Track contractors grind turnouts at night, mostly with hand-guided machines. The work is slow, and it keeps people bent over the rail among sparks and dust. They need a battery-driven turnout grinding robot that travels along the track by itself and dresses point rails, stock rails and crossings on both rails in one pass, watched by one operator.

A small firm will build it to order, about 20 a year, each for a single customer with its own colours and lamps. It travels on a lorry, is set down by the lorry's crane, and works in rain, grinding dust and sparks. If it fails, two people must be able to clear the line without its power. Signalling stays live, so the machine must not connect the two rails electrically. Customers already stock 150 × 60 mm cup stones with an M20 insert, rated for 50 m/s.

| Need | Target or limit |
|---|---|
| Track | 1,435 mm gauge, 60 kg/m rail with a 73 mm head |
| Turnout angle to follow | up to 1 in 9 |
| Rail surfaces to reach | 15° to the field side, 60° to the gauge side |
| Force on each stone | 300 to 500 N, steady |
| Travel while grinding | 1 km/h, on grades up to 2 % |
| Parking without power | holds on a 2 % grade |
| Shift on one charge | 8 h, with the stones cutting for 2 h at 300 N |
| Size | 2,000 long, 2,500 wide, 1,200 mm above the rail |
| Mass | 500 kg |
| Clearing the line | sideways onto a runway level with the rail top; wheels at least 30 mm above the rail |
| Build cost | €60,000 |

The designer's answer:

**What the rail asks of the machine**

Both rails are ground in one pass, so each needs its own head. Each stone sees 500 N along its spindle. At 60° to the gauge side most of that pushes sideways. At 1 km/h (278 mm/s) a 1 in 9 turnout moves the rail sideways by 31 mm/s, and the head must follow.

One head crossing between the rails would need over 1,500 mm of slide and two passes, so it loses. Two heads in a row on each side would cut faster. But a head takes 540 of length between the outer faces of its beams, and a second one would bring the 1,720 machine to 2,260, over the limit. I use one head a side, in a pod over the rail, between the front and rear wheels.

**Keeping the tilt axis low**

The chain is cross slide, tilt, feed, spindle. The tilt axis crosses the spindle axis only 100 above the rail. An axis 50 higher would need 100 more feed (50/cos 60°) and 87 more slide (50·tan 60°) at 60°.

I allow -20° to 70°. At 70°, with the stone's 70 radius on the gauge corner, the feed stands at 85. Stone wear takes 24 and the springs 13, which makes 122 of the 130 stroke. The slide has 230.

**Holding the force on an uneven rail**

A rigid feed would turn each millimetre of rail error into a force spike. So the feed nut presses the carrier through two 17.2 N/mm springs, with two 5.9 N/mm springs balancing its weight: 2 × (17.2 + 5.9) = 46 N for each millimetre. Upright, the stone leaves its stop at 54 N and gives 9.7 at 500 N, of 15 available. A distance sensor reads the force from that movement.

**What each axis needs and gets**

| Axis | Needed | Given, rated |
|---|---|---|
| Travel | grade 113 N + stone drag 2 × 120 N, at 0.1 m: 35 N m | 750 W servo, 100:1 worm: 118 N m |
| Cross | 500·sin 70° = 470 N | 400 W servo, 4 mm lead: 1,795 N |
| Tilt | stone rim 500 × 0.075 = 38 N m; motor's weight 98 × 0.288 × sin 70° = 27 N m | 400 W servo, 4:1 and 50:1: 120 N m |
| Feed | 500 N | 200 W servo: 905 N |
| Spindle | cutting drag, unknown until tested | 3.5 kW: 8.4 N m, or 120 N at 70 radius |

Of the tilt's remaining 55 N m, the rest of the carrier takes under 113 × 0.173 = 20, and the yoke with its feed drive under 100 × 0.2 = 20. The cross servo can push 5.4 kN at its peak, so its buffers sit on 10 mm screws. At 4,000 rpm the stone's rim runs at π × 0.15 × 4,000/60 = 31 m/s, of the 50 that the customers' stones allow.

**A frame that reaches past the wheels**

Two 50 × 70 tubes, 1,810 long, cross the whole machine before and behind the heads and carry both slides. The rails' pads are faced after welding. A packer, faced to the measured carriage, keeps each pair of rails from binding.

The axle bearings stand on outriggers inside the wheels, 66 from the rail's middle. At 1,410 N a wheel the 30 axle sees 1,410 × 66/2,290 = 41 MPa at its keyway. Bearings on the sills themselves, over 140 away, would give over twice that. Each tyre sits on a phenolic laminate centre, which insulates it from the axle.

**Low enough to see over**

The battery lies ahead of the control cabinet. Stacked between the frame's top and the cabinet, its 248 of height would lift the 955 roof to 1,203, over the limit. Lower down, the cross drives reach to 204 from the middle and leave no room for its 634 width.

Two 8-cell LiFePO4 modules give 51.2 V × 304 Ah = 15.6 kWh. I estimate 194 Ah for the spindles, 18 for the 24 V circuits and 32 for the other axes: 244 of the 274 Ah that may be drawn.

**Getting off the track with a dead battery**

Hydraulic jacks need a pump and can creep. Four screw jacks, turned by a wrench, lock themselves. Their M20 × 2.5 screws push out rams, whose rollers run across the track. Of the 100 stroke, 32 brings the rear rollers down to the runway. The other 68 lifts the 25 flanges 43 clear of the rail. On uneven ground two diagonal jacks may carry everything, 2.8 kN each.

To push it along the track, the two front wheel pins come out and a dead man's handle holds the rear brake open. Behind closed corner boxes these pins could be reached only from under the machine, so each box has a 150 × 140 hatch beside the wheel. Its plate lifts off once four screws are loosened. An 8 mm hexagon key winds a stone up by hand.

**Made with little tooling**

Moulded pods would need their own tools for 20 machines a year, each in a customer's colours. The cost aim decides for cut, bent and welded sheet, and for bought guides, screws and reducers.

| Pieces | Material | Process and what it asks |
|---|---|---|
| Frame | S235 | sawn tube, laser-cut plate, welded; pads faced afterwards |
| Covers | DC01, mostly 1.5 | laser, bend, weld, powder; open bends, few corner radii; one pressed recess |
| Head plates | 6061-T6 | mostly laser-cut ground plate; seats, holes and square edges milled |
| Spindle | 42CrMo4 | turned, bearing seats ground |
| Spindle sleeve, trunnions, axles | C45 | turned; axles from bright bar |
| Tyres | C45 | turned from forged rings |
| Wheel centres | phenolic laminate | turned, pressed in and screwed |
| Jacks | S235, C45, 6061-T6, bronze, PA6 rollers | sawn, milled, turned, bent |
| Battery case | 6061-T6 base, 5052 cover | laser; cover bent |

Bought: servos, worm reducers, size 20 profile guides, ball screws, bearings, gas struts, drives, cells, scanners and way covers.

**Cables that follow the head**

Eleven cables go to each moving head. They form one rolling loop from a clamp on the beam to a mast on the carriage. Its lower strand lies in a trough. A slack bow behind the mast takes up tilt and feed. The motors' rated draw is 238 A, behind a 300 A fuse.

**Assembly and service**

Order: frame, running gear, jacks, heads, controls, battery, front and rear covers, pods, cabinet, doors. Each carrier is built on the bench, and the stone flange is pressed on before the spindle motor, against an anvil on the spindle's top. The pod doors open 95° for stone changes. Two screws behind them free the hood, and the battery lifts out on slings.

**Check against the brief**

| Target | Verdict |
|---|---|
| Gauge and rail | met: flange faces stand 3 inside the gauge line |
| 1 in 9 | 50 mm/s against 31; following to be tested |
| 15° and 60° | met on open rail: 20° and 70° |
| 300 to 500 N | within the springs' and feed drives' range; steadiness and spindle load to be tested: if the drag passes 120/500 = 0.24 of the force, the spindle motors must grow |
| 1 km/h, 2 % | torque suffices; grip of the one driven axle on wet rail to be tested: 353 N on 2,490 (2 × 1,410, less 330 that the stones lift) asks a friction of 0.14, and if it slips, the rear axle must be driven too |
| Parking | brake 40 N m/0.1 m = 400 N against 113 N; wet grip to be tested |
| 8 h shift | estimate 244 of 274 Ah; to be tested |
| Size | met: about 1,720 long, 2,226 over the latches, 1,066 to the aerial's tip |
| 500 kg | **missed**: 90 frame + 83 running gear + 114 heads + 104 battery + 30 controls + 130 covers + 23 jacks = 574 kg |
| Rails not connected | laminate in all four wheels; resistance in the wet to be tested |
| Clearing the line | lift met: 43 against 30; two people's sideways push on the rollers to be measured |
| €60,000 | not costed, which must be done before release; sheet covers, bought drives and two like heads serve it |
| Rain and sparks | seals, bellows and an overpressure fan; to be tested |
| One operator | two stop buttons and a radio stop channel; watching both heads at once to be tried on track |

Weak spots, and what must change:

- The full-shift battery costs much of the excess mass. To lose the 74 kg, the covers and the parts welded to them must become 5052 aluminium, with steel riveted on for the tow links, the door switches and the aerial's magnet, and with weaker gas struts, or the lighter doors spring open when unlatched. In 2 mm sheet, for stiffness, that saves at most 130 × (1 − 2/1.5 × 2.7/7.85) = 70 kg; true mass and stiffness have to be worked out, the covers will cost more, and what is still over 500 kg must come off the frame and running gear.
- Beside a raised check rail the stone itself limits the steepest facets. The 150 stones are the customers' stock, so I ask the buyer: may a hand-guided machine finish these facets?
- If only two lifting eyes carry, each takes 287 kg, more than the 240 kg an M12 eye allows at 45°. A sling may not share the load evenly over all four, so the eyes are M16, which allow 500 kg at 45°. Setting down by crane is still missed: the eyes' arms, posts and welds have to be worked out for 287 kg pulled at 45°. The model below has neither arms proved for this pull nor the lighter covers, frame and running gear; both must be in it before release.

design.py (build123d, millimetres) builds the pieces and their assembly, and ends with product, the parts list, where each made piece names the folder of its shop programs. Its other words: bodies: what moves as one, the first standing still; joins: how the copies of a body hold; joints: a tree, each at 0 in the pose drawn; stops: copies that meet at the end of a range; loops: pins that close a linkage; couples: gears, screws, belts and cables; rolls: how it runs on the floor; springs: their two ends; cables: drawn only; order: each copy with the way it comes from, and how far; show: about six seconds of the product at work; along: threaded on before the wire is fixed; slings: cloth or cord fast to two bodies; yearly: how many are made in a year; spec: the ratings, loads, sizes and flows of such a product; drives: what moves each axis; tools: tool points with their payload. Part 1 of 6:

FILE: design.py
"""Two-way turnout grinding robot: a battery rail vehicle with a grinding head in each side pod.

x runs across the track, y along it (the hood is at -y), and heights count from the top of the rails.
"""
from collections import defaultdict
from math import cos, degrees, dist, pi, radians, sin, sqrt, tan

from build123d import *


def grid_of(x, ys):
    return [(s * x, y) for s in (-1, 1) for y in ys]


def bolt_square(pcd):
    half = pcd / 2 / sqrt(2)
    return grid_of(half, (-half, half))


# ---------------------------------------------------------------- standards
PITCH = {3: 0.5, 4: 0.7, 5: 0.8, 6: 1, 8: 1.25, 10: 1.5, 12: 1.75, 16: 2, 20: 2.5}  # ISO metric coarse
CLEAR = {3: 3.4, 4: 4.5, 5: 5.5, 6: 6.6, 8: 9, 10: 11, 12: 13, 16: 17.5}
CAP_HEAD = {3: 5.5, 4: 7, 5: 8.5, 6: 10, 8: 13, 10: 16}  # ISO 4762
SPOT_FACE = {5: 10, 6: 11, 8: 14}
CLINCH = {3: (4.2, 6.3, 1.5), 4: (5.4, 7.9, 2), 6: (8.75, 11, 4)}  # self-clinching nuts: hole, body and its height
RIVET_NUT = (9, 14)  # M6: hole and length
HARD_WASHER = (8.4, 23, 4)  # DIN 6340 M8: it ends a jack's stroke, and bridges the hole of a stone's run-off flange
LEAD_IN = 0.5
GAUGE, RAIL_HEAD = 1435, 73  # standard gauge, 60 kg/m rail
RAIL_X = (GAUGE + RAIL_HEAD) / 2

# ---------------------------------------------------------------- covers
T = 1.5  # cover sheet
GAP = 1.5  # seam between two covers
Z_SKIRT, Z_DECK, Z_POD, Z_HOOD, Z_CHEEK, Z_ROOF = 40, 440, 555, 580, 900, 955
BODY_X, CHEEK_X, SHOULDER_X, BOX_X, POD_X = 470, 600, 645, 925, 1102
FRONT_Y, BOX_REAR_Y, REAR_Y = -855, -205, 805
CORNER_R, CROWN_R = 70, 40
PANEL_X, PANEL_SEAM_X, BOX_SWEEP = 510, 555, 28
HOOD_REAR_Y, HOOD_NOSE_Y = -222, -715
SHOULDER_TOP_Y, SHOULDER_FOOT_Y, SHOULDER_SWEEP = -540, -665, 40
POD_FRONT_Y, POD_SEAM_Y, POD_CORNER_Y, POD_TAIL, POD_SWEEP = -125, 549, 672, (725, 859), 25
DOOR_X, DOOR_HINGE_Y = 641, (-25, 270)
CHEEK_FRONT_Y, CHEEK_REAR_Y = -103, 731
CHEEK_KNEES, CHEEK_CROWN = (632, 647), (120, 545)
VENT_Y, VENT_W, VENT_Z = 452, 210, (560, 812)
VENT_SLOTS, VENT_ROWS, VENT_PITCH = (753, 659), (706, 612), 46
VENT_SCREWS = [(VENT_Y + s * 95, z) for s in (-1, 1) for z in (800, 708, 616)] + [(VENT_Y, 800)]
KEYHOLE_D, KEYHOLE_DROP = 12, 9  # the vent plate hangs on its screws, and lifts off over their heads
BROW_SEAM, BROW_SLOPE, BROW_KNEE_Z, BROW_FOOT, BROW_BAND = (40, 910), 50, 630, (-130, 558), 68  # the cabinet's fixed front
ROOF_HINGE_X, ROOF_KNUCKLES, DOOR_KNUCKLES = (-353, 0, 353), 9, 3
RECESS, RECESS_R, RECESS_DEPTH, RECESS_SLOPE, RECESS_RIM, RECESS_S = (850, 162), 66, 8, 20, 6, 131
STOP_X = 344
CONSOLE_Y, CONSOLE_Z, CONSOLE_SLOPE = 790, (562, 657), 54
SCREEN, SCREEN_S = (380, 294), 175
BUTTON_HOLE = 22.3  # IEC 60947-5-1
BUTTON_X, BUTTON_S = 230, [54 + 61 * k for k in range(5)]
LOCK_AT, CONSOLE_HANDLE_Z, ROOF_GAP = (290, -4), 610, 5
LOCK_L, CAM, CAM_PLAY, ROOF_PAD, ROOF_PAD_AT = 40, (18, 46, 3), 0.2, (16, 7), (445, 746)
WAIST_Y, WAIST_Z, REAR_Z = 757, (440, 395), (82, 130)
HANDLE, HANDLE_CUT, HANDLE_SCREWS = (116, 64), (86, 40), [(-50, 0), (50, 0)]
FRONT_HANDLE, POD_HANDLE = (297, 242), (260, 204)
LAMP_WELL, LAMP_WELL_DEPTH, STRIP, STRIP_Z = (730, 350), 14, (700, 46), 397
TAIL_LAMP, TAIL_LAMP_AT = (255, 50), (300, 492)
REAR_LIGHT, REAR_LIGHT_Z = (770, 146), 316
MARKER_AT, AERIAL_AT, LATCH_Z = (1012, 625), (-548, 388), 187
BUMPER_T, BUMPER_Z = 3, 82
WHEEL_HATCH, WHEEL_HATCH_AT = (150, 140), (-490, 132)  # the opening in a corner box through which a hand pulls the front wheel's pin
FRONT_POCKET = ((75, 140), (138, 82), (104, 50))  # half width and height of its top, waist and foot
REAR_POCKET = ((68, 196), (128, 130), (84, 90))
POCKET_RIM, POCKET_DEPTH, POCKET_BEVEL, POCKET_T, TOW_SLOT = 16, (10, 20), 5, 5, (140, 20)
FRONT_EYE, REAR_EYE, DECK_SCREW_X = (717, -540), (721, 705), 871
HINGE_T, HINGE_RISE, HINGE_HOLE, HINGE_PITCH = 3.5, 4, 13, 30
LUG, LUG_T, LUG_HOLE = (45, 20, 24), 3, 33  # long leg, short leg, width
NUT_PLATE_T, HINGE_BAR = 5, (20, 10)
DOOR_SWITCH, DOOR_SWITCH_AT, DOOR_SWITCH_HOLES = (26, 50, 13), (1082, 507), [(0, -17), (0, 17)]
CHEEK_FLOOR_Z, WALL_DUCT = 595, (640, 642)
ISOLATOR_AT, CHARGE_AT = WALL_DUCT, (600, 725)  # on the right cheek, behind all that the door sweeps
SWITCH_CUT, SWITCH_HOLES = 61, grid_of(34.5, (-34.5, 34.5))
SEAL_W, SEAL_PRESS, FLANGE_W = 14, 0.5, 16  # the sponge seals are drawn squeezed, and this far into what presses them
FOOT_SEAL_H, FOOT_BAR, FOOT_SEAL_Y = 6, (18, 30), (-91, 685)  # the cabinet's foot; its rear seal bridges the seam of floor and rear panel
GUTTER, GUTTER_LEG, GUTTER_SEAL_S, GUTTER_X = (-23, 40), (15, 57), 31, BODY_X - 7  # up the brow from the hinge seam, and the legs' depth
STRUT_Y, ROOF_STRUT_X, STRUT_EYE, STRUT_T, STRUT_RISE, RIB_L = 14, 432, 20, 8, 33, 220
ROOF_HINGE = (BROW_SEAM[0] - HINGE_RISE * sin(radians(BROW_SLOPE)), BROW_SEAM[1] + HINGE_RISE * cos(radians(BROW_SLOPE)))
STRUTS = {  # gas struts: foot and tip from the hinge, across and up, and how far the cover opens
    "Door": ((200, -256), (90, -HINGE_RISE - T - STRUT_RISE), 95),
    "Roof": ((110, -140), (300, Z_ROOF - T - STRUT_RISE - ROOF_HINGE[1]), 60)}

# ---------------------------------------------------------------- frame and running gear
Z_FRAME = Z_POD - T
SQ, DEEP, WIDE, BEAM = 40, 80, 60, (50, 70)  # tube sides
WALL, SIDE_WALL, MEMBER_WALL, RAIL_WALL, BEAM_WALL = 3, 2.5, 2, 4, 3
PORTAL_X, SILL_Z, FRAME_REAR_Y = 560, 200, 725
HEAD_Y, TILT_Z, BEAM_X = 270, 100, 905
BEAM_V, BEAM_Z = 245, 235  # the guide beams stand this far before and behind the heads
DRIVE_MEMBER_Y, BATTERY_MEMBER_Y, FLOOR_MEMBER_Y = -660, -140, (40, 560)
RUNNER_X, RUNNER_Y, RUNNER_T = 190, (-845, -120), 8
MOUNT_X, FLOOR_SCREW_X = 360, 200
TAB, TAB_T, TAB_Z, POD_LUG_Y = (180, 30), 5, 200, 585  # a cover tab: from its root to its slot, and its width
TAB_SLOT, HOOD_TAB, HOOD_SCREW_Z = 14, 55, 490
TOW_X, TOW_T, LUG_DROP = 85, 6, 68
STAY_T, STAY_LUG_Z = 6, 90
FRONT_AXLE_Y, REAR_AXLE_Y, AXLE_D = -530, 660, 30
WHEEL_R, FLANGE_R, BACK_TO_BACK, TYRE_W, TYRE_BORE = 100, 125, 1353, 125, 184
TYRE_LIP, TYRE_HOLES = 144, [(79 * cos(k * pi / 3), 79 * sin(k * pi / 3)) for k in range(6)]
HANGER_X, HANGER_T, UNIT_BOLT, UNIT_W = 660, 10, 83, 40  # UCF206 flange bearing
HUB_X, DISC_W, WHEEL_X, HUB_D, HUB_FLANGE, HUB_HOLES, END_TAP = (712, 840), 60, 795, 50, (100, 12), bolt_square(76), 17
BUSH_D, BUSH_L, HUB_PLAY, WHEEL_PIN, WHEEL_PIN_X, WHEEL_PIN_L, HUB_NECK = 34, 40, 0.5, 10, 811, 55, 49
AXLE_X = HUB_X[1] + HUB_PLAY
TRAVEL_X, TORQUE_PIN, TORQUE_T = 452, (FRONT_AXLE_Y - DRIVE_MEMBER_Y, SILL_Z - DEEP / 2 - LUG_DROP - WHEEL_R), 8
BRAKE = dict(d=150, w=65, pilot=60, bolts=bolt_square(110), tap=14, reach=135)  # spring-applied, on the rear axle; reach: of its release lever
BRAKE_X, BRAKE_PIN = 260, (REAR_AXLE_Y - HEAD_Y - BEAM_V, BEAM_Z - BEAM[1] / 2 - LUG_DROP - WHEEL_R)
GRIP_AT, GRIP_HOLES, GRIP_CABLE_Z = (250, 642), grid_of(36, [0]), 95  # its dead man's handle stands on the cabinet's floor
TORQUE_BUSH = (25, 16)
TORQUE_BUSH_Z = -(TORQUE_T + TORQUE_BUSH[1]) / 2
KEY = {25: (8, 7, 50), 30: (8, 7, 50)}  # DIN 6885 A by shaft: width, height, length
KEY_SEAT = {25: (4, 3.3), 30: (4, 3.3)}  # depth in the shaft and in the hub
WORM_BOX = {  # NMRV sizes: centres, half length, below and above the output, width, flange from the output, bore, pilot, M8 holes and their depth
    50: dict(a=50, half=60, below=60, above=84, w=87, neck=80, bore=25, pilot=70, bolts=bolt_square(85), tap=10, ratio=50),
    63: dict(a=63, half=72, below=72, above=102, w=103, neck=95, bore=30, pilot=80, bolts=bolt_square(95), tap=14, ratio=100)}
SERVO = {  # flange: pilot, bolt circle, screw, shaft and its length
    60: dict(pilot=50, pcd=70, m=5, shaft=14, out=30),
    80: dict(pilot=70, pcd=90, m=6, shaft=19, out=35),
    130: dict(pilot=110, pcd=145, m=8, shaft=22, out=40)}
SERVO_FLANGE_T, GLAND_PITCH = 10, 18
MOTORS = {"Travel servo": (80, 160), "Tilt servo": (60, 205), "Cross servo": (60, 140), "Feed servo": (60, 110), "Spindle motor": (130, 200)}  # flange, length

# ---------------------------------------------------------------- jacks
JACK, JACK_H, JACK_PLATE_T, JACK_PITCH, JACK_SLOPE, JACK_CAP_T = 70, 240, 12, 46, 35, 2
JACK_POST = 70  # between a front jack and the deck
FRONT_JACK, REAR_JACK = (610, -730, Z_DECK - T - JACK_POST - JACK_H), (505, 772, 130)
SILL_FRONT_Y = FRONT_JACK[1] + JACK / 2 + JACK_PLATE_T
SEAT, SEATS = (61.6, 63), ((0, 25), (150, 170), (220, 240))  # the seats clear the tube's weld bead
RAM, RAM_R, RAM_BORE, RAM_Z, RAM_THREAD, JACK_STROKE = 35, 0.5, 25, (-12, 139), 30, 100  # bright square bar, EN 10278
RAM_RELIEF, RAM_RELIEFS = 8, grid_of(15.2, (-15.2, 15.2))  # drilled corners of the guideway, which clear the bar's
SCREW_BEARING_D, SCREW_TAP, ROLLER_PIN_TAP, ROD_SLOT = 16, 16, 13, 9.2
SPRING_WIRE, SPRING_D, SPRING_COILS, SPRING_FREE = 2, 30, 5, 62
DRIVE_SQUARE, DRIVE_PILOT, DRIVE_DEPTH = 12.8, 13.2, 14  # ISO 1174 socket for a 12.7 square drive
ROD_D, ROD_Z, DECK_ROD_TOP, ROD_PRESS, TANG = 26, (202, 283), 335, 14, 8
FOOT, FORK_T, FORK_W, FORK_IN = (44, 104, 10), 5, 40, 82
ROLLER_D, ROLLER_WAIST, ROLLER_L, ROLLER_Z = 60, 42, 80, -68
ROLLER_PIN, ROLLER_SEAT, ROLLER_BEARING_W, ROLLER_BORE = 15, 31.92, 9, 24  # 6002 bearings
FORK_SCREWS, FOOT_HOLES = [(0, -28), (0, 28)], [(0, -42), (0, 42)]

# ---------------------------------------------------------------- grinding heads
# From the crossing of tilt and spindle axes: u outward, v along the track, z up.
CROSS_RANGE, TILT_RANGE, TILT_OVERRUN, FEED_STROKE, FLOAT = (-170, 60), (-20, 70), 1, 130, 15
GUIDE_H, GUIDE_W, GUIDE_RAIL_H, GUIDE_PITCH, RAIL_END_TAP_Z = 30, 20, 17.5, 60, 9  # HG20 profile guide
BLOCK_L, BLOCK_W, BLOCK_HOLES, BLOCK_PITCH = 80, 44, grid_of(18, (-16, 16)), 90
WAY_COVER, CROSS_FOLD, FEED_FOLD = (56, 26), 40, 25  # a way cover's width and height, and its lengths when shut
CROSS_RAIL_L = CROSS_RANGE[1] - CROSS_RANGE[0] + BLOCK_PITCH + BLOCK_L + 2 * CROSS_FOLD
FEED_RAIL_L, FEED_BLOCK_Z = FEED_STROKE + BLOCK_L + 2 * FEED_FOLD, 136
FEED_RAIL_Z = FEED_BLOCK_Z - FEED_STROKE / 2
BUFFER_D, BUFFER_H, CROSS_BUFFER_Z, FEED_BUFFER_U = 20, 20, 175, 53
CROSS_BUFFER_D, CROSS_BUFFER_H = 22, 18  # short, on an M10 screw: it takes the cross screw's thrust on its side
STOP_R, STOP_D, STOP_L = 75, 24, 32  # the tilt's buffer
COUPLINGS = {  # clamping jaw couplings: length, bores, clamp screw, and its place off the axis and from the ends
    32: dict(length=35, bores=(10, 14), m=3, screw=12, off=11, z=6), 45: dict(length=50, bores=(19, 22), m=5, screw=16, off=15.5, z=9)}
COUPLING_Z, CLAMP_SEAT, SET_SCREW_Z = 33, 5, 35.5
PLATE_T, CARRIAGE_T, PACKER_T, GUIDE_PLATE_H = 15, 20, 3, 60
CHEEK_V = 85
ARM_V = CHEEK_V + GUIDE_H
CARRIAGE_V = ARM_V + PLATE_T + 15
GUIDE_V = CARRIAGE_V + CARRIAGE_T + GUIDE_H
GUIDE_Z, GUIDE_U = BEAM_Z - TILT_Z, sum(CROSS_RANGE) / 2
PAD, PAD_U, PAD_SCREWS = (40, 56, BEAM_V - BEAM[0] / 2 - GUIDE_V - PLATE_T), (-185, 0, 185), [(0, -18), (0, 18)]
RAIL_DOWEL, CHEEK_DOWEL = 4, 5
PAD_DOWEL = (13, -(GUIDE_W + RAIL_DOWEL) / 2)  # it locates the plate, and the rail lies on it
GUIDE_SCREWS = [(GUIDE_U + u, GUIDE_Z + z) for u in PAD_U for _, z in PAD_SCREWS]
GUIDE_DOWELS = [(GUIDE_U + u + PAD_DOWEL[0], GUIDE_Z + PAD_DOWEL[1]) for u in PAD_U[::2]]
CARRIAGE_SEAT = 51.98  # P7, for a 6205 bearing
CARRIAGE_U, CARRIAGE_FOOT, TIE_AT, TIE = 90, -45, (215, 60), (20, 50)
TILT_PLATE_HOLES, HEAD_ROOM = grid_of(74, (-28, -4)), 15
TILT_SWITCHES = [(-70, -17), (124, 61)]  # they sense the yoke arm's edges at the two ends of the tilt, and its foot passes neither
TIE_SCREWS = [(TIE_AT[0], TIE_AT[1] + z) for z in (-14, 14)]
SCREW_D, SCREW_LEAD, NUT_D, NUT_L, NUT_FLANGE, NUT_HOLES = 16, 4, 28, 30, (48, 10), bolt_square(38)  # 16 x 4 ball screw, DIN 69051 form A nut
STOOL, STOOL_R, STOOL_L, STOOL_NECK, RETAINER_T, STOOL_SIDE_HOLES = 60, 1, 80, 27, 3, grid_of(24, (26, 54))
SCREW_BEARING_W, SHIM_T, LOCK_COLLAR, LOCK_NUT_L = 15.9, 0.3, 4, 11  # 3201 bearing
CROSS_SCREW_Z, CROSS_SCREW_U, CROSS_THREAD = 210, -330, 345
NUT_BRACKET_Z, BRACKET_T, END_BLOCK_SCREWS, LIMIT_U, LIMIT_Z, SWITCH_L = (128, 168), 20, (-12, 12), (-276, -34), 228, 40
TRUNNION_D, TRUNNION_PILOT, TRUNNION_FLANGE, TRUNNION_HOLES, TRUNNION_KEY = 25, 20, (60, 7), bolt_square(46), 88
TRUNNION_PINS, PIN_D = grid_of(23, [0]), 4
FEED_U, FEED_THREAD, YOKE_Z, YOKE_SCREWS_U, HOME_AT = 110, 180, 210, (-62, 20, 102), (-50, 79)
FEED_STOOL_Z, STOOL_EARS, STOOL_EAR_HOLES = 194, (100, 10), grid_of(20, (-41, 41))  # sunk into the yoke top, the feed servo swings under the hinge rail
HAND_KEY = (8, 12)  # the hexagon socket in the feed screw's foot: across flats, and depth
STONE_Z, STONE_D, STONE_H, STONE_M, STONE_INSERT = -40, 150, 60, 20, 20  # a lifted new stone clears the rails' top by 16 or more at every tilt
RUN_OFF, NOSE_TANG, NOSE_TAP = (48, 5), (16, 13), 19  # the run-off flange; the nose's tip, and its flats
BASE_Z, BASE_T, CHEEK_H, CHEEK_SCREWS_U = STONE_Z + 87, 20, 106, (-30, 30)
MOTOR_PLATE_Z = BASE_Z + BASE_T + CHEEK_H
POSTS, POST_D, POST_TAP, FLOAT_SLEEVE = [(FEED_U, -42), (FEED_U, 42)], (15, 12), 14, (16, 24)
SADDLE_TOP = MOTOR_PLATE_Z - FLOAT_SLEEVE[1]
SADDLE_Z, CAP_SPIGOT = SADDLE_TOP - PLATE_T, (22, 30)  # the spigot's bore and length
# The carrier weighs 211 N. The float springs add 69 N and the balance springs take off 226 N, so that upright it leaves its stop at 54 N,
# and then gives 1 mm for each 46 N: 5.3 at 300 N and 9.7 at 500 N. At 70 degrees it floats at 1.8 with no load, and at 12.7 with 500 N.
FLOAT_SPRING = dict(wire=3, outer=22, active_coils=7, free_length=69)  # 17.2 N/mm
BALANCE_SPRING = dict(wire=2, outer=21, active_coils=4, free_length=43)  # 5.9 N/mm
FLOAT_SENSOR_AT, FLOAT_SENSOR, FLOAT_SENSOR_GAP = (100, 78), (18, 55), 2
SLEEVE_D, SLEEVE_HOLES, CAP_HOLES, GUARD_HOLES = 70, bolt_square(88), bolt_square(62), bolt_square(144)
SPINDLE_BEARING_Z, SPINDLE_SPACER, NOSE_D, STONE_FLANGE_T, SPANNER, SPANNER_Z = BASE_Z + 8, 20, 22, 12, 27, BASE_Z - 4
INNER_SPACER, OUTER_SPACER = (25.1, 32), (44, 51.9)  # bore and diameter
BEARING_TOP = SPINDLE_BEARING_Z + 30 + SPINDLE_SPACER
SLEEVE_TOP, CAP_GAP, CAP_T = BEARING_TOP + 2, 0.3, 5
SENSOR_AT = (-57, 22)
GUARD_R, GUARD_T, GUARD_H, GUARD_ARC, GUARD_NOTCH = 83, 3, 34, 300, (70, 13)  # the notch lets a spanner in: its angle and height
SKIRT_T, SKIRT_Z, SKIRT_LIFT, SKIRT_SCREW_Z, SKIRT_SCREWS = 2, (STONE_Z + 24, STONE_Z + 62), 24, STONE_Z + 56, (-135, -45, 45, 135)
LOOP_V, LOOP_Z, CLAMP_U, CLAMP_T, MAST_SCREWS_Z = -215, (206, 367), -150, 5, (105, 140)  # the cables' rolling loop: each bends on ten diameters or more
LOOP_BEND_U = -40  # where the loop leaves its trough as drawn, so that it is long enough for the whole cross travel
SLACK_AT = (-185, -150)  # the middle of the bow behind the mast, from which the leads to yoke and carrier follow tilt and feed
TROUGH = (190, 62, 30)  # it carries the loop's lower strand: length, width and height
SCANNER = (96, 75, 33)

# ---------------------------------------------------------------- battery and controls
BATTERY_Y, BATTERY, BATTERY_FLANGE, BATTERY_T = -520, (634, 490, 240), 30, 8
BATTERY_Z = SILL_Z + DEEP / 2 + RUNNER_T
BATTERY_BOLTS = grid_of(RUNNER_X, (-263, 263))
BATTERY_SCREWS = [spot for x in (70, 295) for spot in grid_of(x, (-263, 263))]
SLING_SLOT, SLING_SLOTS = (22, 100), grid_of(BATTERY[0] / 2 + 14, (-170, 170))
CELL, CELL_POLE = (72, 174, 207), 60  # a 304 Ah prismatic cell, and its poles from its middle
MODULE_Y, MODULE_HOLES, BMS_AT, SOCKET_AT = (-150, 32), grid_of(4 * CELL[0] + 17, (-75, 75)), (-170, 165), (0, 150)
FLOOR_Y, FLOOR_T, WALL_LUG_Y = (-100, 684), 3, (-5, 300, 605)
MOUNT_H, TRAY, TRAY_T = 20, (800, 610), 3
TRAY_Y, TRAY_Z = sum(FLOOR_MEMBER_Y) / 2, Z_FRAME + FLOOR_T + MOUNT_H + TRAY_T
DUCTS = [(-300, HEAD_Y), (300, HEAD_Y), (0, -36), (0, 642)]  # cable ways through the cabinet floor
DUCT_D = 60
PHASES = ("spindle U", "spindle V", "spindle W")
MOVING_LEADS = {"tilt": 8, "home": 4, "float": 4, "vibration": 4, "tilt in": 4, "tilt out": 4,  # the thick ones lie on the loop's outer side
                "spindle signal": 8, **dict.fromkeys(PHASES, 9), "feed": 9}
HEAD_LEADS = sorted({**MOVING_LEADS, "cross": 9, "cross in": 4, "cross out": 4, "scanner": 6, "door": 4}.items(), key=lambda lead: -lead[1])
ENTRIES = {  # the cables that each entry grips, by diameter, and whether the first lies in its middle
    "Cable entry": (dict(lead for thick_and_thin in zip(HEAD_LEADS, HEAD_LEADS[::-1]) for lead in thick_and_thin), True),
    "Loop entry": (MOVING_LEADS, False),
    "Front entry": ({"plus": 16, "battery bus": 4, "minus": 16, "lamp": 4, "travel": 9}, False),
    "Rear entry": ({"light": 4, "brake": 5, "release": 5, "right marker": 4, "right tail": 4, "left tail": 4, "left marker": 4}, True),
    "Switch entry": ({"in": 16, "charge plus": 7, "out": 16, "charge minus": 7}, False),
    "Aerial entry": ({"aerial": 3}, True)}
FAN, FAN_T, FAN_Z, FAN_HOLES, FILTER_T = 120, 38, 700, grid_of(52.5, (-52.5, 52.5)), 10
BOARD, BOARD_R, BOARD_T, BOARD_AT, BOARD_HOLES, BOARD_POST = (160, 120), 3, 1.6, (-16, 500), [(x, y) for x in (-75, 0, 75) for y in (-55, 55)], 9
BRANCHES = {"touch panel": (20, 2), "PLC": (10, 2), "sensors": (14, 2), "stop circuit": (10, 5), "radio": (2, 1),  # of the 24 V rail: watts, and the fuse's amperes
            "front light": (18, 2), "rear lamps": (20, 2), "markers": (2, 1), "fan": (10, 1)}
BRANCH_X, PLUG_Y, INLET_X, SIGNAL_X = {name: 17 * (k - 4) for k, name in enumerate(BRANCHES)}, 43, -60, 42
GEAR_SIZE = {  # width, depth and height of what stands on the tray
    "Servo drive": (45, 140, 115), "Spindle drive": (100, 180, 115), "Controller": (130, 90, 75),
    "Safety relay": (45, 100, 110), "Converter": (70, 130, 60), "Radio receiver": (60, 90, 35),
    "Contactor": (60, 66, 75), "Main fuse": (36, 90, 40), "Bus block": (360, 40, 35),
    "Control fuse": (24, 70, 40), "Charge fuse": (30, 70, 40)}
GEAR_AT = {
    "Servo drive": [(60 * k, 110) for k in range(-3, 4)], "Spindle drive": [(-300, 110), (300, 110)],
    "Controller": [(-230, 500)], "Safety relay": [(-130, 500)], "Converter": [(110, 500)], "Radio receiver": [(-340, 500)],
    "Contactor": [(210, 500)], "Main fuse": [(340, 500)], "Bus block": [(0, 270)],
    "Control fuse": [(70, 380)], "Charge fuse": [(275, 500)]}


# ================================================================ sketch and feature helpers
X, Y, Z = Vector(1, 0, 0), Vector(0, 1, 0), Vector(0, 0, 1)
CUT = Mode.SUBTRACT
ON_BASE = (Align.CENTER, Align.CENTER, Align.MIN)
HANGING = (Align.CENTER, Align.CENTER, Align.MAX)


def level(z):
    return Plane.XY.offset(z)


def side(x):
    """Sketch in (y, z), facing +x."""
    return Plane.YZ.offset(x)


def end(y):
    """Sketch in (x, z), facing -y."""
    return Plane.XZ.offset(-y)


def facing(at, normal, x_dir=None):
    normal = Vector(normal)
    return Plane(Vector(at), x_dir or (Y if abs(normal.X) > 0.9 else X), normal)


def under(z=0):
    """Sketch in (x, -y), facing down."""
    return facing((0, 0, z), -Z)


def slope(angle):
    return tan(radians(angle))


def outline(*corners):
    """A closed sketch through corners (x, y); a third number rounds the corner, or chamfers it if negative."""
    points, edges, ends = [Vector(c[0], c[1]) for c in corners], [], []
    for k, (p, corner) in enumerate(zip(points, corners)):
        r = corner[2] if len(corner) > 2 else 0
        a, b = (points[k - 1] - p).normalized(), (points[(k + 1) % len(points)] - p).normalized()
        half = radians(a.get_angle(b)) / 2
        back = r / tan(half) if r > 0 else -r
        middle = p + (a + b).normalized() * (r / sin(half) - r) if r > 0 else None
        ends.append((p + a * back, middle, p + b * back))
    for (first, middle, last), following in zip(ends, ends[1:] + ends[:1]):
        if middle is not None:
            edges.append(Edge.make_three_point_arc(first, middle, last))
        elif (last - first).length > 1e-6:
            edges.append(Edge.make_line(first, last))
        if (following[0] - last).length > 1e-6:
            edges.append(Edge.make_line(last, following[0]))
    face = Face(Wire(edges))
    return face if face.normal_at().Z > 0 else -face


def oblong(w, h, r=0, at=(0, 0)):
    return outline(*[(at[0] + i * w / 2, at[1] + j * h / 2, r) for i, j in ((-1, -1), (1, -1), (1, 1), (-1, 1))])


def slot(length, w, at=(0, 0)):
    return oblong(length, w, min(length, w) / 2, at)


def both_sides(*corners):
    """The corners of the right half, followed by their mirror images."""
    return [*corners, *[(-c[0], *c[1:]) for c in reversed(corners)]]


def bent(t, *corners):
    """The section of a bent sheet. The corners run along one face with the metal on their left; a third number is that face's radius."""
    points = [Vector(c[0], c[1]) for c in corners]
    ways = [(b - a).normalized() for a, b in zip(points, points[1:])]
    other = []
    for p, corner, a, b in zip(points, corners, ways[:1] + ways, ways + ways[-1:]):
        q = p + Z.cross(a + b) * (t / (1 + a.dot(b)))
        other.append((q.X, q.Y, corner[2] + (-t if a.cross(b).Z > 0 else t) if len(corner) > 2 else 0))
    return outline(*corners, *reversed(other))


def block(x, y, z, r=0, mode=Mode.ADD):
    """A block between two values on each axis, with upright edges of radius r."""
    extrude(level(z[0]) * oblong(x[1] - x[0], y[1] - y[0], r, (sum(x) / 2, sum(y) / 2)), z[1] - z[0], mode=mode)


def pegs(plane, spots, d, height, mode=Mode.ADD):
    with Locations(plane), Locations(*spots):
        Cylinder(d / 2, height, align=ON_BASE, mode=mode)


def holes(plane, spots, d, depth):
    with Locations(plane), Locations(*spots):
        Cylinder(d / 2, depth, align=HANGING, mode=CUT)


def tapped(plane, spots, size, depth):
    """Blind tapped holes, drilled three pitches deeper than the thread."""
    holes(plane, spots, size, depth)
    holes(plane, spots, round(size - PITCH[size] + 0.01, 1), depth + 3 * PITCH[size])


def counterbored(plane, spots, size, depth):
    holes(plane, spots, CLEAR[size], depth)
    holes(plane, spots, SPOT_FACE[size], size + 0.5)


def seat(plane, at, d, depth):
    """A bore with a lead-in."""
    holes(plane, [at], d, depth)
    with Locations(plane), Locations(at):
        Cone(d / 2, d / 2 + LEAD_IN, LEAD_IN, align=HANGING, mode=CUT)


def turned(*corners, mode=Mode.ADD):
    """A body of revolution about z, from corners (radius, z)."""
    revolve(Plane.XZ * outline(*corners), Axis.Z, mode=mode)


def shaft_keyway(d, z):
    w, _, length = KEY[d]
    extrude(facing((0, d / 2 - KEY_SEAT[d][0], z), Y, Z) * slot(length, w), d / 2, mode=CUT)


def hub_keyway(d, z):
    w = KEY[d][0]
    block((-w / 2, w / 2), (0, d / 2 + KEY_SEAT[d][1]), z, mode=CUT)


def flipped(spots):
    """The same spots on a sketch that faces down."""
    return [(x, -y) for x, y in spots]


def shifted(spots, by):
    return [(x + by[0], y + by[1]) for x, y in spots]


def left_hand(part):
    with BuildPart() as p:
        add(part)
        mirror(about=Plane.YZ, mode=Mode.REPLACE)
    return p.part


O = [(0, 0)]


# ================================================================ covers
FOLD = 2 * T  # outside radius of a sharp fold
SKIN_X = BODY_X - T
PANEL_SEAM = (PANEL_SEAM_X, FRONT_Y + (PANEL_SEAM_X - PANEL_X) * slope(BOX_SWEEP))
BOX_PLAN = [(PANEL_SEAM[0] + GAP, PANEL_SEAM[1] + GAP * slope(BOX_SWEEP)),
            (BOX_X, FRONT_Y + (BOX_X - PANEL_X) * slope(BOX_SWEEP), CORNER_R),
            (BOX_X, BOX_REAR_Y, CORNER_R), (SHOULDER_X - 5, BOX_REAR_Y)]
SHOULDER_RUN = (SHOULDER_X - BODY_X) * slope(SHOULDER_SWEEP)
DOOR_PLAN = [(SHOULDER_X + 3, POD_FRONT_Y), (POD_X, POD_FRONT_Y + (POD_X - SHOULDER_X - 3) * slope(POD_SWEEP), CORNER_R),
             (POD_X, POD_SEAM_Y - GAP)]
DOOR_HEEL_Y = POD_SEAM_Y - (POD_X - DOOR_X) * slope(POD_SWEEP)
POD_PLAN = [(POD_X, POD_SEAM_Y + GAP), (POD_X, POD_CORNER_Y, CORNER_R), (*POD_TAIL, 2 * FOLD),
            (CHEEK_X, CHEEK_REAR_Y, FOLD), (PORTAL_X - SQ / 2 + 1, CHEEK_REAR_Y)]
NOSE = (FRONT_Y, Z_DECK + 1.2)
HOOD_LINE = [(HOOD_REAR_Y, Z_POD + 1.2), (HOOD_REAR_Y - 18, Z_HOOD, 2 * FOLD), (HOOD_NOSE_Y, Z_HOOD, CROWN_R), NOSE]
HOOD_LUG_Y = (-290, -500)
DECK_INNER_X = BODY_X - 15
DECK_SEAM_Y = SHOULDER_FOOT_Y + 15  # the seam runs square from the wall to the shoulder's foot
CHEEK_LINE = [(CHEEK_REAR_Y, Z_POD), (CHEEK_REAR_Y, CHEEK_KNEES[1], 2 * FOLD), (CHEEK_CROWN[1], Z_CHEEK, CROWN_R),
              (CHEEK_CROWN[0], Z_CHEEK, CROWN_R), (CHEEK_FRONT_Y, CHEEK_KNEES[0], 15), (CHEEK_FRONT_Y, Z_POD)]
# Each cheek lug: the point of the band that it is welded to, and the way into the cheek
CHEEK_LUGS = [((200, Z_CHEEK - T), -Z), ((470, Z_CHEEK - T), -Z), ((CHEEK_FRONT_Y + T, 610), Y), ((CHEEK_REAR_Y - T, 615), -Y)]
# The brow's and the console's slopes as sketch planes: x across, y up the slope, z outward.
BROW = Plane((0, *BROW_SEAM), X, (0, -sin(radians(BROW_SLOPE)), cos(radians(BROW_SLOPE))))
CONSOLE = Plane((0, CONSOLE_Y, CONSOLE_Z[1]), -X, (0, sin(radians(CONSOLE_SLOPE)), cos(radians(CONSOLE_SLOPE))))
CONSOLE_FRONT = facing((0, CONSOLE_Y, CONSOLE_HANDLE_Z), Y, -X)
POD_SIDE = side(POD_X)


def on_brow(s, out=0):
    """(y, z) of the point s down the brow from the roof's hinge seam."""
    p = BROW.from_local_coords((0, -s, out))
    return p.Y, p.Z


ROOF_LINE = [(CONSOLE_Y, CONSOLE_Z[0], FOLD), (CONSOLE_Y, CONSOLE_Z[1], 2 * FOLD),
             (CONSOLE_Y - (Z_ROOF - CONSOLE_Z[1]) / slope(CONSOLE_SLOPE), Z_ROOF, CROWN_R),
             (BROW_SEAM[0] + (Z_ROOF - BROW_SEAM[1]) / slope(BROW_SLOPE), Z_ROOF, CROWN_R), on_brow(-GAP / 2)]
BROW_LINE = [on_brow(GAP / 2), (BROW_SEAM[0] - (BROW_SEAM[1] - BROW_KNEE_Z) / slope(BROW_SLOPE), BROW_KNEE_Z, 50), BROW_FOOT]
REAR_LINE = [(REAR_Y, REAR_Z[0]), (REAR_Y, WAIST_Z[1], FOLD), (WAIST_Y, WAIST_Z[0], FOLD), (WAIST_Y, Z_POD, FOLD),
             (FRAME_REAR_Y - SQ + 1, Z_POD)]
REAR_SCREWS_Z = (175, 255)
MARKER_HOLES = [(0, -38), (0, 38)]
HATCH_SCREWS = shifted(grid_of(WHEEL_HATCH[0] / 2 + 12, (-50, 50)), WHEEL_HATCH_AT)
LATCH_HOLES, KEEPER_HOLES = [(POD_SEAM_Y + y, LATCH_Z) for y in (16, 46)], [(POD_SEAM_Y - 38, LATCH_Z + z) for z in (-9, 9)]
LEAD_D = 12  # hole for a lamp's lead
TOW_ROOT_Y = {"Front": FRONT_Y + T + POCKET_DEPTH[0] + POCKET_T, "Rear": REAR_Y - T - POCKET_DEPTH[1] - POCKET_T}
TOW_LUGS = {"Front": (DRIVE_MEMBER_Y, SILL_Z - DEEP / 2 - LUG_DROP), "Rear": (FRAME_REAR_Y - SQ / 2, SILL_Z + DEEP / 2 - SQ - LUG_DROP)}
# The seal's bed: the cabinet wall's top edge, and the roof side's lower edge, which follows it.
WALL_EDGE = [*CHEEK_LINE[1:4], on_brow(GAP / 2, -BROW_BAND)]
ROOF_EDGE = [on_brow(-GAP / 2, ROOF_GAP - BROW_BAND), (CHEEK_CROWN[0] - ROOF_GAP / 2, Z_CHEEK + ROOF_GAP, CROWN_R + ROOF_GAP),
             (CHEEK_CROWN[1] + ROOF_GAP / 2, Z_CHEEK + ROOF_GAP, CROWN_R + ROOF_GAP), (CHEEK_REAR_Y + ROOF_GAP, CHEEK_KNEES[1] + ROOF_GAP / 3, 10)]
SEAL_FOOT_Z, FOOT_Z = CONSOLE_Z[0] + 2, Z_FRAME + FLOOR_T + FOOT_SEAL_H


def hexagon(pocket, grow=0, r=0):
    (top_x, top), (waist_x, waist), (foot_x, foot) = pocket
    return outline(*both_sides((foot_x + grow / 2, foot - min(grow, 6), r), (waist_x + grow * 1.4, waist, r), (top_x + grow / 2, top + grow, r)))


def lamp_holes(size):
    """Two screws hold a lamp, four a tall one."""
    length, height = size[:2]
    return grid_of(length / 2 - 30, (30 - height / 2, height / 2 - 30) if height > 100 else [0])


def hinge_holes(along, across):
    return [(a + s * HINGE_PITCH / 2, across) for a in along for s in (-1, 1)]


def handle_opening(plane, at):
    extrude(plane * oblong(*HANDLE_CUT, 3, at), -T, mode=CUT)
    holes(plane, shifted(HANDLE_SCREWS, at), CLEAR[4], T)


def lamp_opening(plane, size, at, t=T):
    holes(plane, shifted(lamp_holes(size), at), CLEAR[4], t)
    holes(plane, [at], LEAD_D, t)


def keyholes(spots):
    """A plate with these hangs on its M6 screws, and lifts off over their heads."""
    holes(side(T), shifted(spots, (0, -KEYHOLE_DROP)), KEYHOLE_D, T)
    for at in shifted(spots, (0, -KEYHOLE_DROP / 2)):
        extrude(side(0) * slot(CLEAR[6], CLEAR[6] + KEYHOLE_DROP, at), T, mode=CUT)


def make_right_box_wall():
    with BuildPart() as p:
        extrude(level(Z_SKIRT) * bent(T, *BOX_PLAN), Z_DECK - T - Z_SKIRT)
        extrude(side(BOX_X) * oblong(*WHEEL_HATCH, 10, WHEEL_HATCH_AT), -T, mode=CUT)
        holes(side(BOX_X), HATCH_SCREWS, CLINCH[6][0], T)
    return p.part


def make_left_box_wall():
    return left_hand(make_right_box_wall())


def make_wheel_hatch():
    """With it off, the front wheel's pin can be pulled from beside the robot"""
    with BuildPart() as p:
        extrude(side(0) * oblong(WHEEL_HATCH[0] + 44, WHEEL_HATCH[1] + 20, 5, WHEEL_HATCH_AT), T)
        keyholes(HATCH_SCREWS)
    return p.part


def make_box_deck():
    x, y = BOX_PLAN[0]
    with BuildPart() as p:
        extrude(level(Z_DECK) * outline(*BOX_PLAN, (SHOULDER_X - 5, SHOULDER_FOOT_Y + SHOULDER_RUN + 25), (x - (DECK_SEAM_Y - y) * slope(BOX_SWEEP), DECK_SEAM_Y)), -T)
        holes(level(Z_DECK), [FRONT_EYE], CLEAR[16], T)
        holes(level(Z_DECK), [FRONT_JACK[:2]], ROD_D + 2, T)
        holes(level(Z_DECK), [(DECK_SCREW_X, FRONT_EYE[1]), (FRONT_JACK[0] - 24, FRONT_JACK[1])], CLEAR[6], T)
    return p.part


def make_panel_deck():
    """The front panel's share of the black deck."""
    x, y = PANEL_SEAM
    with BuildPart() as p:
        extrude(level(Z_DECK) * outline((DECK_INNER_X, FRONT_Y), (PANEL_X, FRONT_Y), PANEL_SEAM, (x - (DECK_SEAM_Y - y) * slope(BOX_SWEEP), DECK_SEAM_Y), (DECK_INNER_X, DECK_SEAM_Y)), -T)
    return p.part


def front_plan(out=0):
    """The front panel's line in plan, moved outward."""
    a = radians(BOX_SWEEP)
    return both_sides((PANEL_X + out * tan(a / 2), FRONT_Y - out, FOLD + out), (PANEL_SEAM[0] + out * sin(a), PANEL_SEAM[1] - out * cos(a)))


def make_front_panel():
    line = front_plan()
    with BuildPart() as p:
        extrude(level(Z_SKIRT) * bent(T, *line[2:], *line[:2]), Z_DECK - T - Z_SKIRT)
        extrude(end(FRONT_Y) * outline(*both_sides((LAMP_WELL[0] / 2, LAMP_WELL[1], 20), (LAMP_WELL[0] / 2, Z_DECK))), -T, mode=CUT)
        extrude(end(FRONT_Y) * hexagon(FRONT_POCKET), -T, mode=CUT)
        for s in (-1, 1):
            handle_opening(end(FRONT_Y), (s * FRONT_HANDLE[0], FRONT_HANDLE[1]))
    return p.part


def make_lamp_well_rim():
    x = LAMP_WELL[0] / 2
    with BuildPart() as p:
        extrude(end(FRONT_Y + T) * bent(T, (x, Z_DECK - T), (x, LAMP_WELL[1], 20), (-x, LAMP_WELL[1], 20), (-x, Z_DECK - T)), -LAMP_WELL_DEPTH)
    return p.part


def make_lamp_well_back():
    x, face = LAMP_WELL[0] / 2 + T, end(FRONT_Y + T + LAMP_WELL_DEPTH)
    with BuildPart() as p:
        extrude(face * outline(*both_sides((x, LAMP_WELL[1] - T, 20 + T), (x, Z_DECK - T))), -T)
        lamp_opening(face, STRIP, (0, STRIP_Z))
    return p.part


def make_front_bumper():
    line, face = front_plan(BUMPER_T), end(FRONT_Y - BUMPER_T)
    with BuildPart() as p:
        extrude(level(Z_SKIRT) * bent(BUMPER_T, *line[2:], *line[:2]), BUMPER_Z - Z_SKIRT)
        extrude(face * hexagon(FRONT_POCKET, 5), -BUMPER_T)
        extrude(face * hexagon(FRONT_POCKET), -BUMPER_T, mode=CUT)
    return p.part


def pocket_rim(pocket, depth, bevel=0):
    with BuildPart() as p:
        extrude(outline(*both_sides(*[(x + POCKET_RIM * k, max(z + dz, Z_SKIRT), 6) for (x, z), k, dz in
                                      zip(pocket[::-1], (0.5, 1.4, 0.5), (-POCKET_RIM, 0, POCKET_RIM))])), depth)
        extrude(offset(hexagon(pocket, r=bevel + 3), -bevel, mode=Mode.PRIVATE) if bevel else hexagon(pocket), depth, mode=CUT)
        if bevel:
            chamfer(p.faces().sort_by(Axis.Z)[0].inner_wires()[0].edges(), bevel)
    return p.part


def pocket_back(pocket):
    with BuildPart() as p:
        extrude(hexagon(pocket, 6), POCKET_T)
        extrude(slot(*TOW_SLOT, (0, pocket[1][1] + 6)), POCKET_T, mode=CUT)
    return p.part


def make_front_pocket_rim():
    return pocket_rim(FRONT_POCKET, POCKET_DEPTH[0])


def make_front_pocket_back():
    return pocket_back(FRONT_POCKET)


def make_rear_pocket_rim():
    return pocket_rim(REAR_POCKET, POCKET_DEPTH[1], POCKET_BEVEL)


def make_rear_pocket_back():
    return pocket_back(REAR_POCKET)


def tow_link(length):
    """It is welded behind a tow slot and screwed to a lug of the frame, so that the covers take no pull"""
    with BuildPart() as p:
        extrude(outline((0, -20), (length + 16, -16, 14), (length + 16, 16, 14), (0, 20)), TOW_T)
        holes(level(TOW_T), [(length, 0)], CLEAR[10], TOW_T)
    return p.part


def make_front_tow_link():
    return tow_link(TOW_LUGS["Front"][0] - TOW_ROOT_Y["Front"])


def make_rear_tow_link():
    return tow_link(TOW_ROOT_Y["Rear"] - TOW_LUGS["Rear"][0])


def make_hood_skin():
    with BuildPart() as p:
        extrude(side(-SKIN_X) * bent(T, *HOOD_LINE), 2 * SKIN_X)
    return p.part


def make_hood_side():
    with BuildPart() as p:
        extrude(side(0) * outline(*HOOD_LINE, (FRONT_Y, Z_DECK), (SHOULDER_FOOT_Y - 1, Z_DECK), (SHOULDER_TOP_Y - 1, Z_POD), (HOOD_REAR_Y, Z_POD)), T)
    return p.part


def make_shoulder_deck():
    inner_x, rear_y = SKIN_X - LUG[0] - 2, -DEEP - 0.5
    half = [(inner_x, HOOD_REAR_Y - 23, 15), (inner_x, SHOULDER_TOP_Y), (BODY_X, SHOULDER_TOP_Y), (SHOULDER_X, SHOULDER_TOP_Y + SHOULDER_RUN, 60),
            (SHOULDER_X, POD_FRONT_Y - GAP), (DOOR_X - 1, POD_FRONT_Y - GAP), (DOOR_X - 1, rear_y), (SKIN_X, rear_y), (SKIN_X, FLOOR_Y[0] - GAP)]
    with BuildPart() as p:
        extrude(level(Z_POD) * outline(*both_sides(*half)), -T)
        holes(level(Z_POD), grid_of(SKIN_X - LUG_HOLE, HOOD_LUG_Y), CLEAR[6], T)
    return p.part


def make_right_shoulder():
    """The wall is the outside of a leaning prism, thickened inward so that its edges stay square."""
    lean = Vector(0, SHOULDER_FOOT_Y - SHOULDER_TOP_Y, Z_DECK - Z_FRAME)
    plan = outline((BODY_X - 50, SHOULDER_TOP_Y - 50 * slope(SHOULDER_SWEEP)), (SHOULDER_X, SHOULDER_TOP_Y + SHOULDER_RUN), (SHOULDER_X, 200), (BODY_X - 50, 200))
    with BuildPart() as form:
        extrude(level(Z_FRAME) * plan.translate(-2 * lean), 5 * lean.length, dir=lean.normalized())
        fillet(min(form.edges().filter_by(Axis((0, 0, 0), lean)).filter_by_position(Axis.X, SHOULDER_X - 1, SHOULDER_X + 1), key=lambda e: e.center().Y), CROWN_R)
        block((BODY_X + 1, SHOULDER_X + 1), (FRONT_Y, POD_FRONT_Y - GAP), (NOSE[1], Z_FRAME), mode=Mode.INTERSECT)
    with BuildPart() as p:
        thicken([f for f in form.faces() if f.normal_at().X > 0.1], -T)
    return p.part


def make_left_shoulder():
    return left_hand(make_right_shoulder())


def make_right_door_wall():
    with BuildPart() as p:
        extrude(level(Z_SKIRT) * bent(T, *DOOR_PLAN), Z_FRAME - Z_SKIRT)
        handle_opening(POD_SIDE, POD_HANDLE)
        holes(POD_SIDE, KEEPER_HOLES, CLEAR[4], T)
    return p.part


def make_left_door_wall():
    return left_hand(make_right_door_wall())


def make_door_top():
    x = DOOR_X + GAP / 2
    with BuildPart() as p:
        extrude(level(Z_POD) * outline((x, POD_FRONT_Y), *DOOR_PLAN, (x, DOOR_HEEL_Y - GAP)), -T)
        holes(level(Z_POD), [(x, y) for y, x in hinge_holes(DOOR_HINGE_Y, DOOR_X + HINGE_HOLE)], CLEAR[4], T)
    return p.part


def make_right_pod_wall():
    with BuildPart() as p:
        extrude(level(Z_SKIRT) * bent(T, *POD_PLAN), Z_FRAME - Z_SKIRT)
        holes(POD_SIDE, LATCH_HOLES, CLEAR[4], T)
    return p.part


def make_left_pod_wall():
    return left_hand(make_right_pod_wall())


def make_pod_top():
    x, inner_x, front_y = DOOR_X - GAP / 2, PORTAL_X + SQ / 2 + 2, -DEEP + 0.5
    with BuildPart() as p:
        extrude(level(Z_POD) * outline(*POD_PLAN[:3], (CHEEK_X, CHEEK_REAR_Y), (inner_x, CHEEK_REAR_Y), (inner_x, front_y), (x, front_y), (x, DOOR_HEEL_Y + GAP)), -T)
        holes(level(Z_POD), [(x, y) for y, x in hinge_holes(DOOR_HINGE_Y, DOOR_X - HINGE_HOLE)] + shifted(MARKER_HOLES, MARKER_AT), CLEAR[4], T)
        holes(level(Z_POD), [REAR_EYE], CLEAR[16], T)
        holes(level(Z_POD), [MARKER_AT], LEAD_D, T)
    return p.part


def make_seam_strip():
    """The door shuts against it"""
    with BuildPart() as p:
        extrude(oblong(22, Z_FRAME - Z_SKIRT - 20, 3), -T)
    return p.part


def make_cheek_band():
    with BuildPart() as p:
        extrude(side(0) * bent(T, *CHEEK_LINE), CHEEK_X - T - BODY_X)
    return p.part


def make_cheek_side():
    sill = CHEEK_FLOOR_Z + 2
    with BuildPart() as p:
        extrude(side(0) * outline(*CHEEK_LINE), T)
        extrude(side(0) * oblong(160, 785 - sill, 10, (VENT_Y, (785 + sill) / 2)), T, mode=CUT)
        holes(side(T), VENT_SCREWS, CLINCH[6][0], T)
    return p.part


def make_switch_cheek_side():
    """The right one, which takes the isolator and the charging socket"""
    with BuildPart() as p:
        add(make_cheek_side())
        for at in (ISOLATOR_AT, CHARGE_AT):
            extrude(side(0) * oblong(SWITCH_CUT, SWITCH_CUT, 6, at), T, mode=CUT)
            holes(side(T), shifted(SWITCH_HOLES, at), CLEAR[4], T)
    return p.part

def make_cheek_floor():
    """It shuts the cheek off from the grinding bay, so that the fan breathes through the vent plate only"""
    with BuildPart() as p:
        block((0, CHEEK_X - T - BODY_X), (CHEEK_FRONT_Y + T, CHEEK_REAR_Y - T), (CHEEK_FLOOR_Z, CHEEK_FLOOR_Z + T))
    return p.part


def make_vent_plate():
    with BuildPart() as p:
        extrude(side(0) * oblong(VENT_W, VENT_Z[1] - VENT_Z[0], 2, (VENT_Y, sum(VENT_Z) / 2)), T)
        for z in VENT_SLOTS:
            extrude(side(0) * slot(2 * VENT_PITCH + 27, 27, (VENT_Y, z)), T, mode=CUT)
        holes(side(T), [(VENT_Y + k * VENT_PITCH, z) for k in (-1, 0, 1) for z in VENT_ROWS], 28, T)
        keyholes(VENT_SCREWS)
    return p.part


SCREEN_HOLES = shifted(grid_of(SCREEN[0] / 2 - 8, (-100, 100)), (0, SCREEN_S))


def make_roof():
    with BuildPart() as p:
        extrude(side(-SKIN_X) * bent(T, (CHEEK_REAR_Y + ROOF_GAP, CONSOLE_Z[0]), *ROOF_LINE), 2 * SKIN_X)
        block((35 - ROOF_PAD_AT[0], ROOF_PAD_AT[0] - 35), (CHEEK_REAR_Y, WAIST_Y + 2), (Z_POD, CONSOLE_Z[0] + T), mode=CUT)  # leaves two tabs for the pads
        extrude(CONSOLE * oblong(SCREEN[0] - 32, SCREEN[1] - 24, 3, (0, SCREEN_S)), -T, mode=CUT)
        holes(CONSOLE, SCREEN_HOLES, CLEAR[4], T)
        holes(CONSOLE, [(BUTTON_X, s) for s in BUTTON_S], BUTTON_HOLE, T)
        handle_opening(CONSOLE_FRONT, (0, 0))
        holes(CONSOLE_FRONT, grid_of(LOCK_AT[0], LOCK_AT[1:]), 19.3, T)
        holes(BROW, hinge_holes(ROOF_HINGE_X, HINGE_HOLE), CLEAR[4], T)
    return p.part


def cheek_lug_holes():
    return [(y + way.Y * LUG_HOLE, z + way.Z * LUG_HOLE) for (y, z), way in CHEEK_LUGS]


def make_cabinet_wall():
    with BuildPart() as p:
        extrude(side(0) * outline(CHEEK_LINE[0], *WALL_EDGE, *BROW_LINE, (BROW_FOOT[0], Z_POD)), T)
        holes(side(T), cheek_lug_holes(), CLEAR[6], T)
        holes(side(T), [(VENT_Y, FAN_Z)], FAN - 4, T)
        holes(side(T), shifted(FAN_HOLES, (VENT_Y, FAN_Z)), CLEAR[4], T)
        holes(side(T), [WALL_DUCT], DUCT_D, T)
    return p.part


def make_brow_skin():
    with BuildPart() as p:
        extrude(side(-SKIN_X) * bent(T, *BROW_LINE), 2 * SKIN_X)
        extrude(BROW * oblong(RECESS[0] + 2 * RECESS_RIM, RECESS[1] + 2 * RECESS_RIM, RECESS_R + RECESS_RIM, (0, -RECESS_S)), -T, mode=CUT)
        holes(BROW, hinge_holes(ROOF_HINGE_X, -HINGE_HOLE), CLEAR[4], T)
    return p.part


def make_roof_side():
    with BuildPart() as p:
        extrude(side(0) * outline(*ROOF_LINE, *ROOF_EDGE, (ROOF_EDGE[-1][0], CONSOLE_Z[0])), T)
    return p.part


def make_wall_flange():
    """The side seal's bed"""
    with BuildPart() as p:
        extrude(side(0) * bent(T, (CHEEK_REAR_Y, FOOT_Z), *WALL_EDGE), FLANGE_W)
    return p.part


def make_roof_flange():
    """It presses the side seal"""
    with BuildPart() as p:
        extrude(side(0) * bent(T, *ROOF_EDGE, (ROOF_EDGE[-1][0], SEAL_FOOT_Z)), FLANGE_W)
    return p.part


def make_foot_flange():
    """It runs along a cabinet wall, and presses the foot seal on the floor"""
    with BuildPart() as p:
        block((0, FLANGE_W), (FOOT_SEAL_Y[0] + FOOT_BAR[0] / 2, CHEEK_REAR_Y - T), (FOOT_Z, FOOT_Z + T))
    return p.part


def make_brow_flange():
    """It reaches from the brow's foot back over the floor, and presses the foot seal there"""
    (knee_y, knee_z, _), (foot_y, foot_z) = BROW_LINE[1:]
    lean = (foot_y - knee_y) / (knee_z - foot_z)
    skin_y = foot_y - lean * (FOOT_Z - foot_z) + T * sqrt(1 + lean ** 2)
    with BuildPart() as p:
        block((-SKIN_X, SKIN_X), (skin_y, FOOT_SEAL_Y[0] + FOOT_BAR[0] / 2), (FOOT_Z, FOOT_Z + T))
    return p.part


def make_foot_bar():
    """It ties the walls' feet together, and presses the foot seal's rear run"""
    (w, h), y, x = FOOT_BAR, FOOT_SEAL_Y[1], SKIN_X - FLANGE_W
    with BuildPart() as p:
        extrude(side(-x) * bent(T, (y - w / 2, FOOT_Z), (y + w / 2 + FOLD, FOOT_Z, FOLD), (y + w / 2 + FOLD, FOOT_Z + h)), 2 * x)
    return p.part


def make_gutter():
    """It lies under the hinge seam, in the brow's frame. Its seal is the uphill wall, and it drains outward through the side seams"""
    x, top, (leg_s, depth) = GUTTER_X, -T - HINGE_BAR[1], GUTTER_LEG
    with BuildPart() as p:
        extrude(end(GUTTER[1]) * bent(T, (x, -depth), (x, top, FOLD), (-x, top, FOLD), (-x, -depth)), GUTTER[1] - GUTTER[0])
        block((-x, x), (leg_s, GUTTER[1]), (-depth, top - SEAL_W), mode=CUT)
    return p.part


def recess_form(drop, margin, thick=30):
    """All that lies under the recess's face, lowered by drop: the pan is the difference of two of these."""
    w, h = RECESS
    with BuildPart() as p:
        extrude(level(-drop) * oblong(w + 2 * margin, h + 2 * margin, RECESS_R + margin), -thick)
        loft([level(-drop) * oblong(w, h, RECESS_R),
              level(-drop - RECESS_DEPTH) * oblong(w - 2 * RECESS_SLOPE, h - 2 * RECESS_SLOPE, RECESS_R - RECESS_SLOPE)], ruled=True, mode=CUT)
        fillet([e for e in p.edges() if abs(e.center().X) <= w / 2 + 0.1 and abs(e.center().Y) <= h / 2 + 0.1 and e.bounding_box().size.Z < 0.01
                and e.bounding_box().max.X <= w / 2 + 0.1 and e.bounding_box().min.X >= -w / 2 - 0.1], 12)
    return p.part


def make_brow_recess():
    with BuildPart() as p:
        add(recess_form(0, RECESS_RIM))
        add(recess_form(T, RECESS_RIM + 5), mode=CUT)
        holes(level(0), grid_of(STOP_X, [0]), BUTTON_HOLE, 2 * RECESS_DEPTH)
    return p.part


def make_rear_panel():
    back = facing((0, REAR_Y, 0), Y, -X)
    with BuildPart() as p:
        extrude(side(-SKIN_X) * bent(T, *REAR_LINE[:2], (*REAR_LINE[2][:2], T), *REAR_LINE[3:]), 2 * SKIN_X)
        extrude(back * hexagon(REAR_POCKET), -T, mode=CUT)
        lamp_opening(back, REAR_LIGHT, (0, REAR_LIGHT_Z))
        for s in (-1, 1):
            lamp_opening(back.offset(WAIST_Y - REAR_Y), TAIL_LAMP, (s * TAIL_LAMP_AT[0], TAIL_LAMP_AT[1]))
        holes(level(Z_POD), grid_of(MOUNT_X, [FRAME_REAR_Y - SQ / 2]), CLEAR[6], T)
    return p.part


def make_rear_side():
    y = FRAME_REAR_Y + 0.5
    with BuildPart() as p:
        extrude(side(0) * outline(*REAR_LINE[:3], (WAIST_Y, Z_POD - 0.5), (y, Z_POD - 0.5), (y, REAR_Z[0])), T)
        holes(side(T), [(FRAME_REAR_Y + JACK_PLATE_T / 2, z) for z in REAR_SCREWS_Z], CLEAR[5], T)
    return p.part


def make_rear_bumper():
    with BuildPart() as p:
        extrude(oblong(2 * BODY_X, REAR_Z[1] - REAR_Z[0], 1, (0, sum(REAR_Z) / 2)), BUMPER_T)
        extrude(hexagon(REAR_POCKET), BUMPER_T, mode=CUT)
    return p.part


def make_lug():
    """Its short leg is welded to a cover, and a screw in a clinch nut draws its long leg home"""
    long, short, w = LUG
    with BuildPart() as p:
        extrude(end(w / 2) * bent(LUG_T, (0, short), (0, 0, 2 * LUG_T), (long, 0)), w)
        holes(level(LUG_T), [(LUG_HOLE, 0)], CLINCH[6][0], LUG_T)
    return p.part


def make_nut_plate():
    with BuildPart() as p:
        extrude(oblong(HINGE_PITCH + 16, 14, 3), -NUT_PLATE_T)
        holes(level(0), hinge_holes([0], 0), 4, NUT_PLATE_T)
    return p.part


def make_hinge_bar():
    """It stiffens the brow's top edge and takes the roof's hinges"""
    with BuildPart() as p:
        extrude(oblong(2 * SKIN_X, HINGE_BAR[0]), -HINGE_BAR[1])
        holes(level(0), hinge_holes(ROOF_HINGE_X, 0), 4, HINGE_BAR[1])
    return p.part


def strut_plate(*corners):
    """The strut's pin is at the origin, and the welded edge at y = STRUT_RISE."""
    with BuildPart() as p:
        extrude(outline(*corners), STRUT_T)
        holes(level(STRUT_T), O, 6, STRUT_T)
    return p.part


def make_strut_rib():
    """It spreads a gas strut's push along the roof"""
    return strut_plate(*both_sides((16, -12, 10), (RIB_L / 2, STRUT_RISE - 12, 4), (RIB_L / 2, STRUT_RISE)))


def make_door_rib():
    """It takes a gas strut's push from beside the hinge to the door's front wall"""
    tip = STRUTS["Door"][1][0]
    wall = DOOR_PLAN[0][0] + (STRUT_Y + STRUT_EYE / 2 - POD_FRONT_Y) / slope(POD_SWEEP) - T / sin(radians(POD_SWEEP)) - 0.1 - DOOR_X - tip
    return strut_plate((24 - tip, STRUT_RISE), (24 - tip, STRUT_RISE - 12, 4), (-16, -12, 10), (16, -12, 10), (wall, STRUT_RISE - 22), (wall, STRUT_RISE))
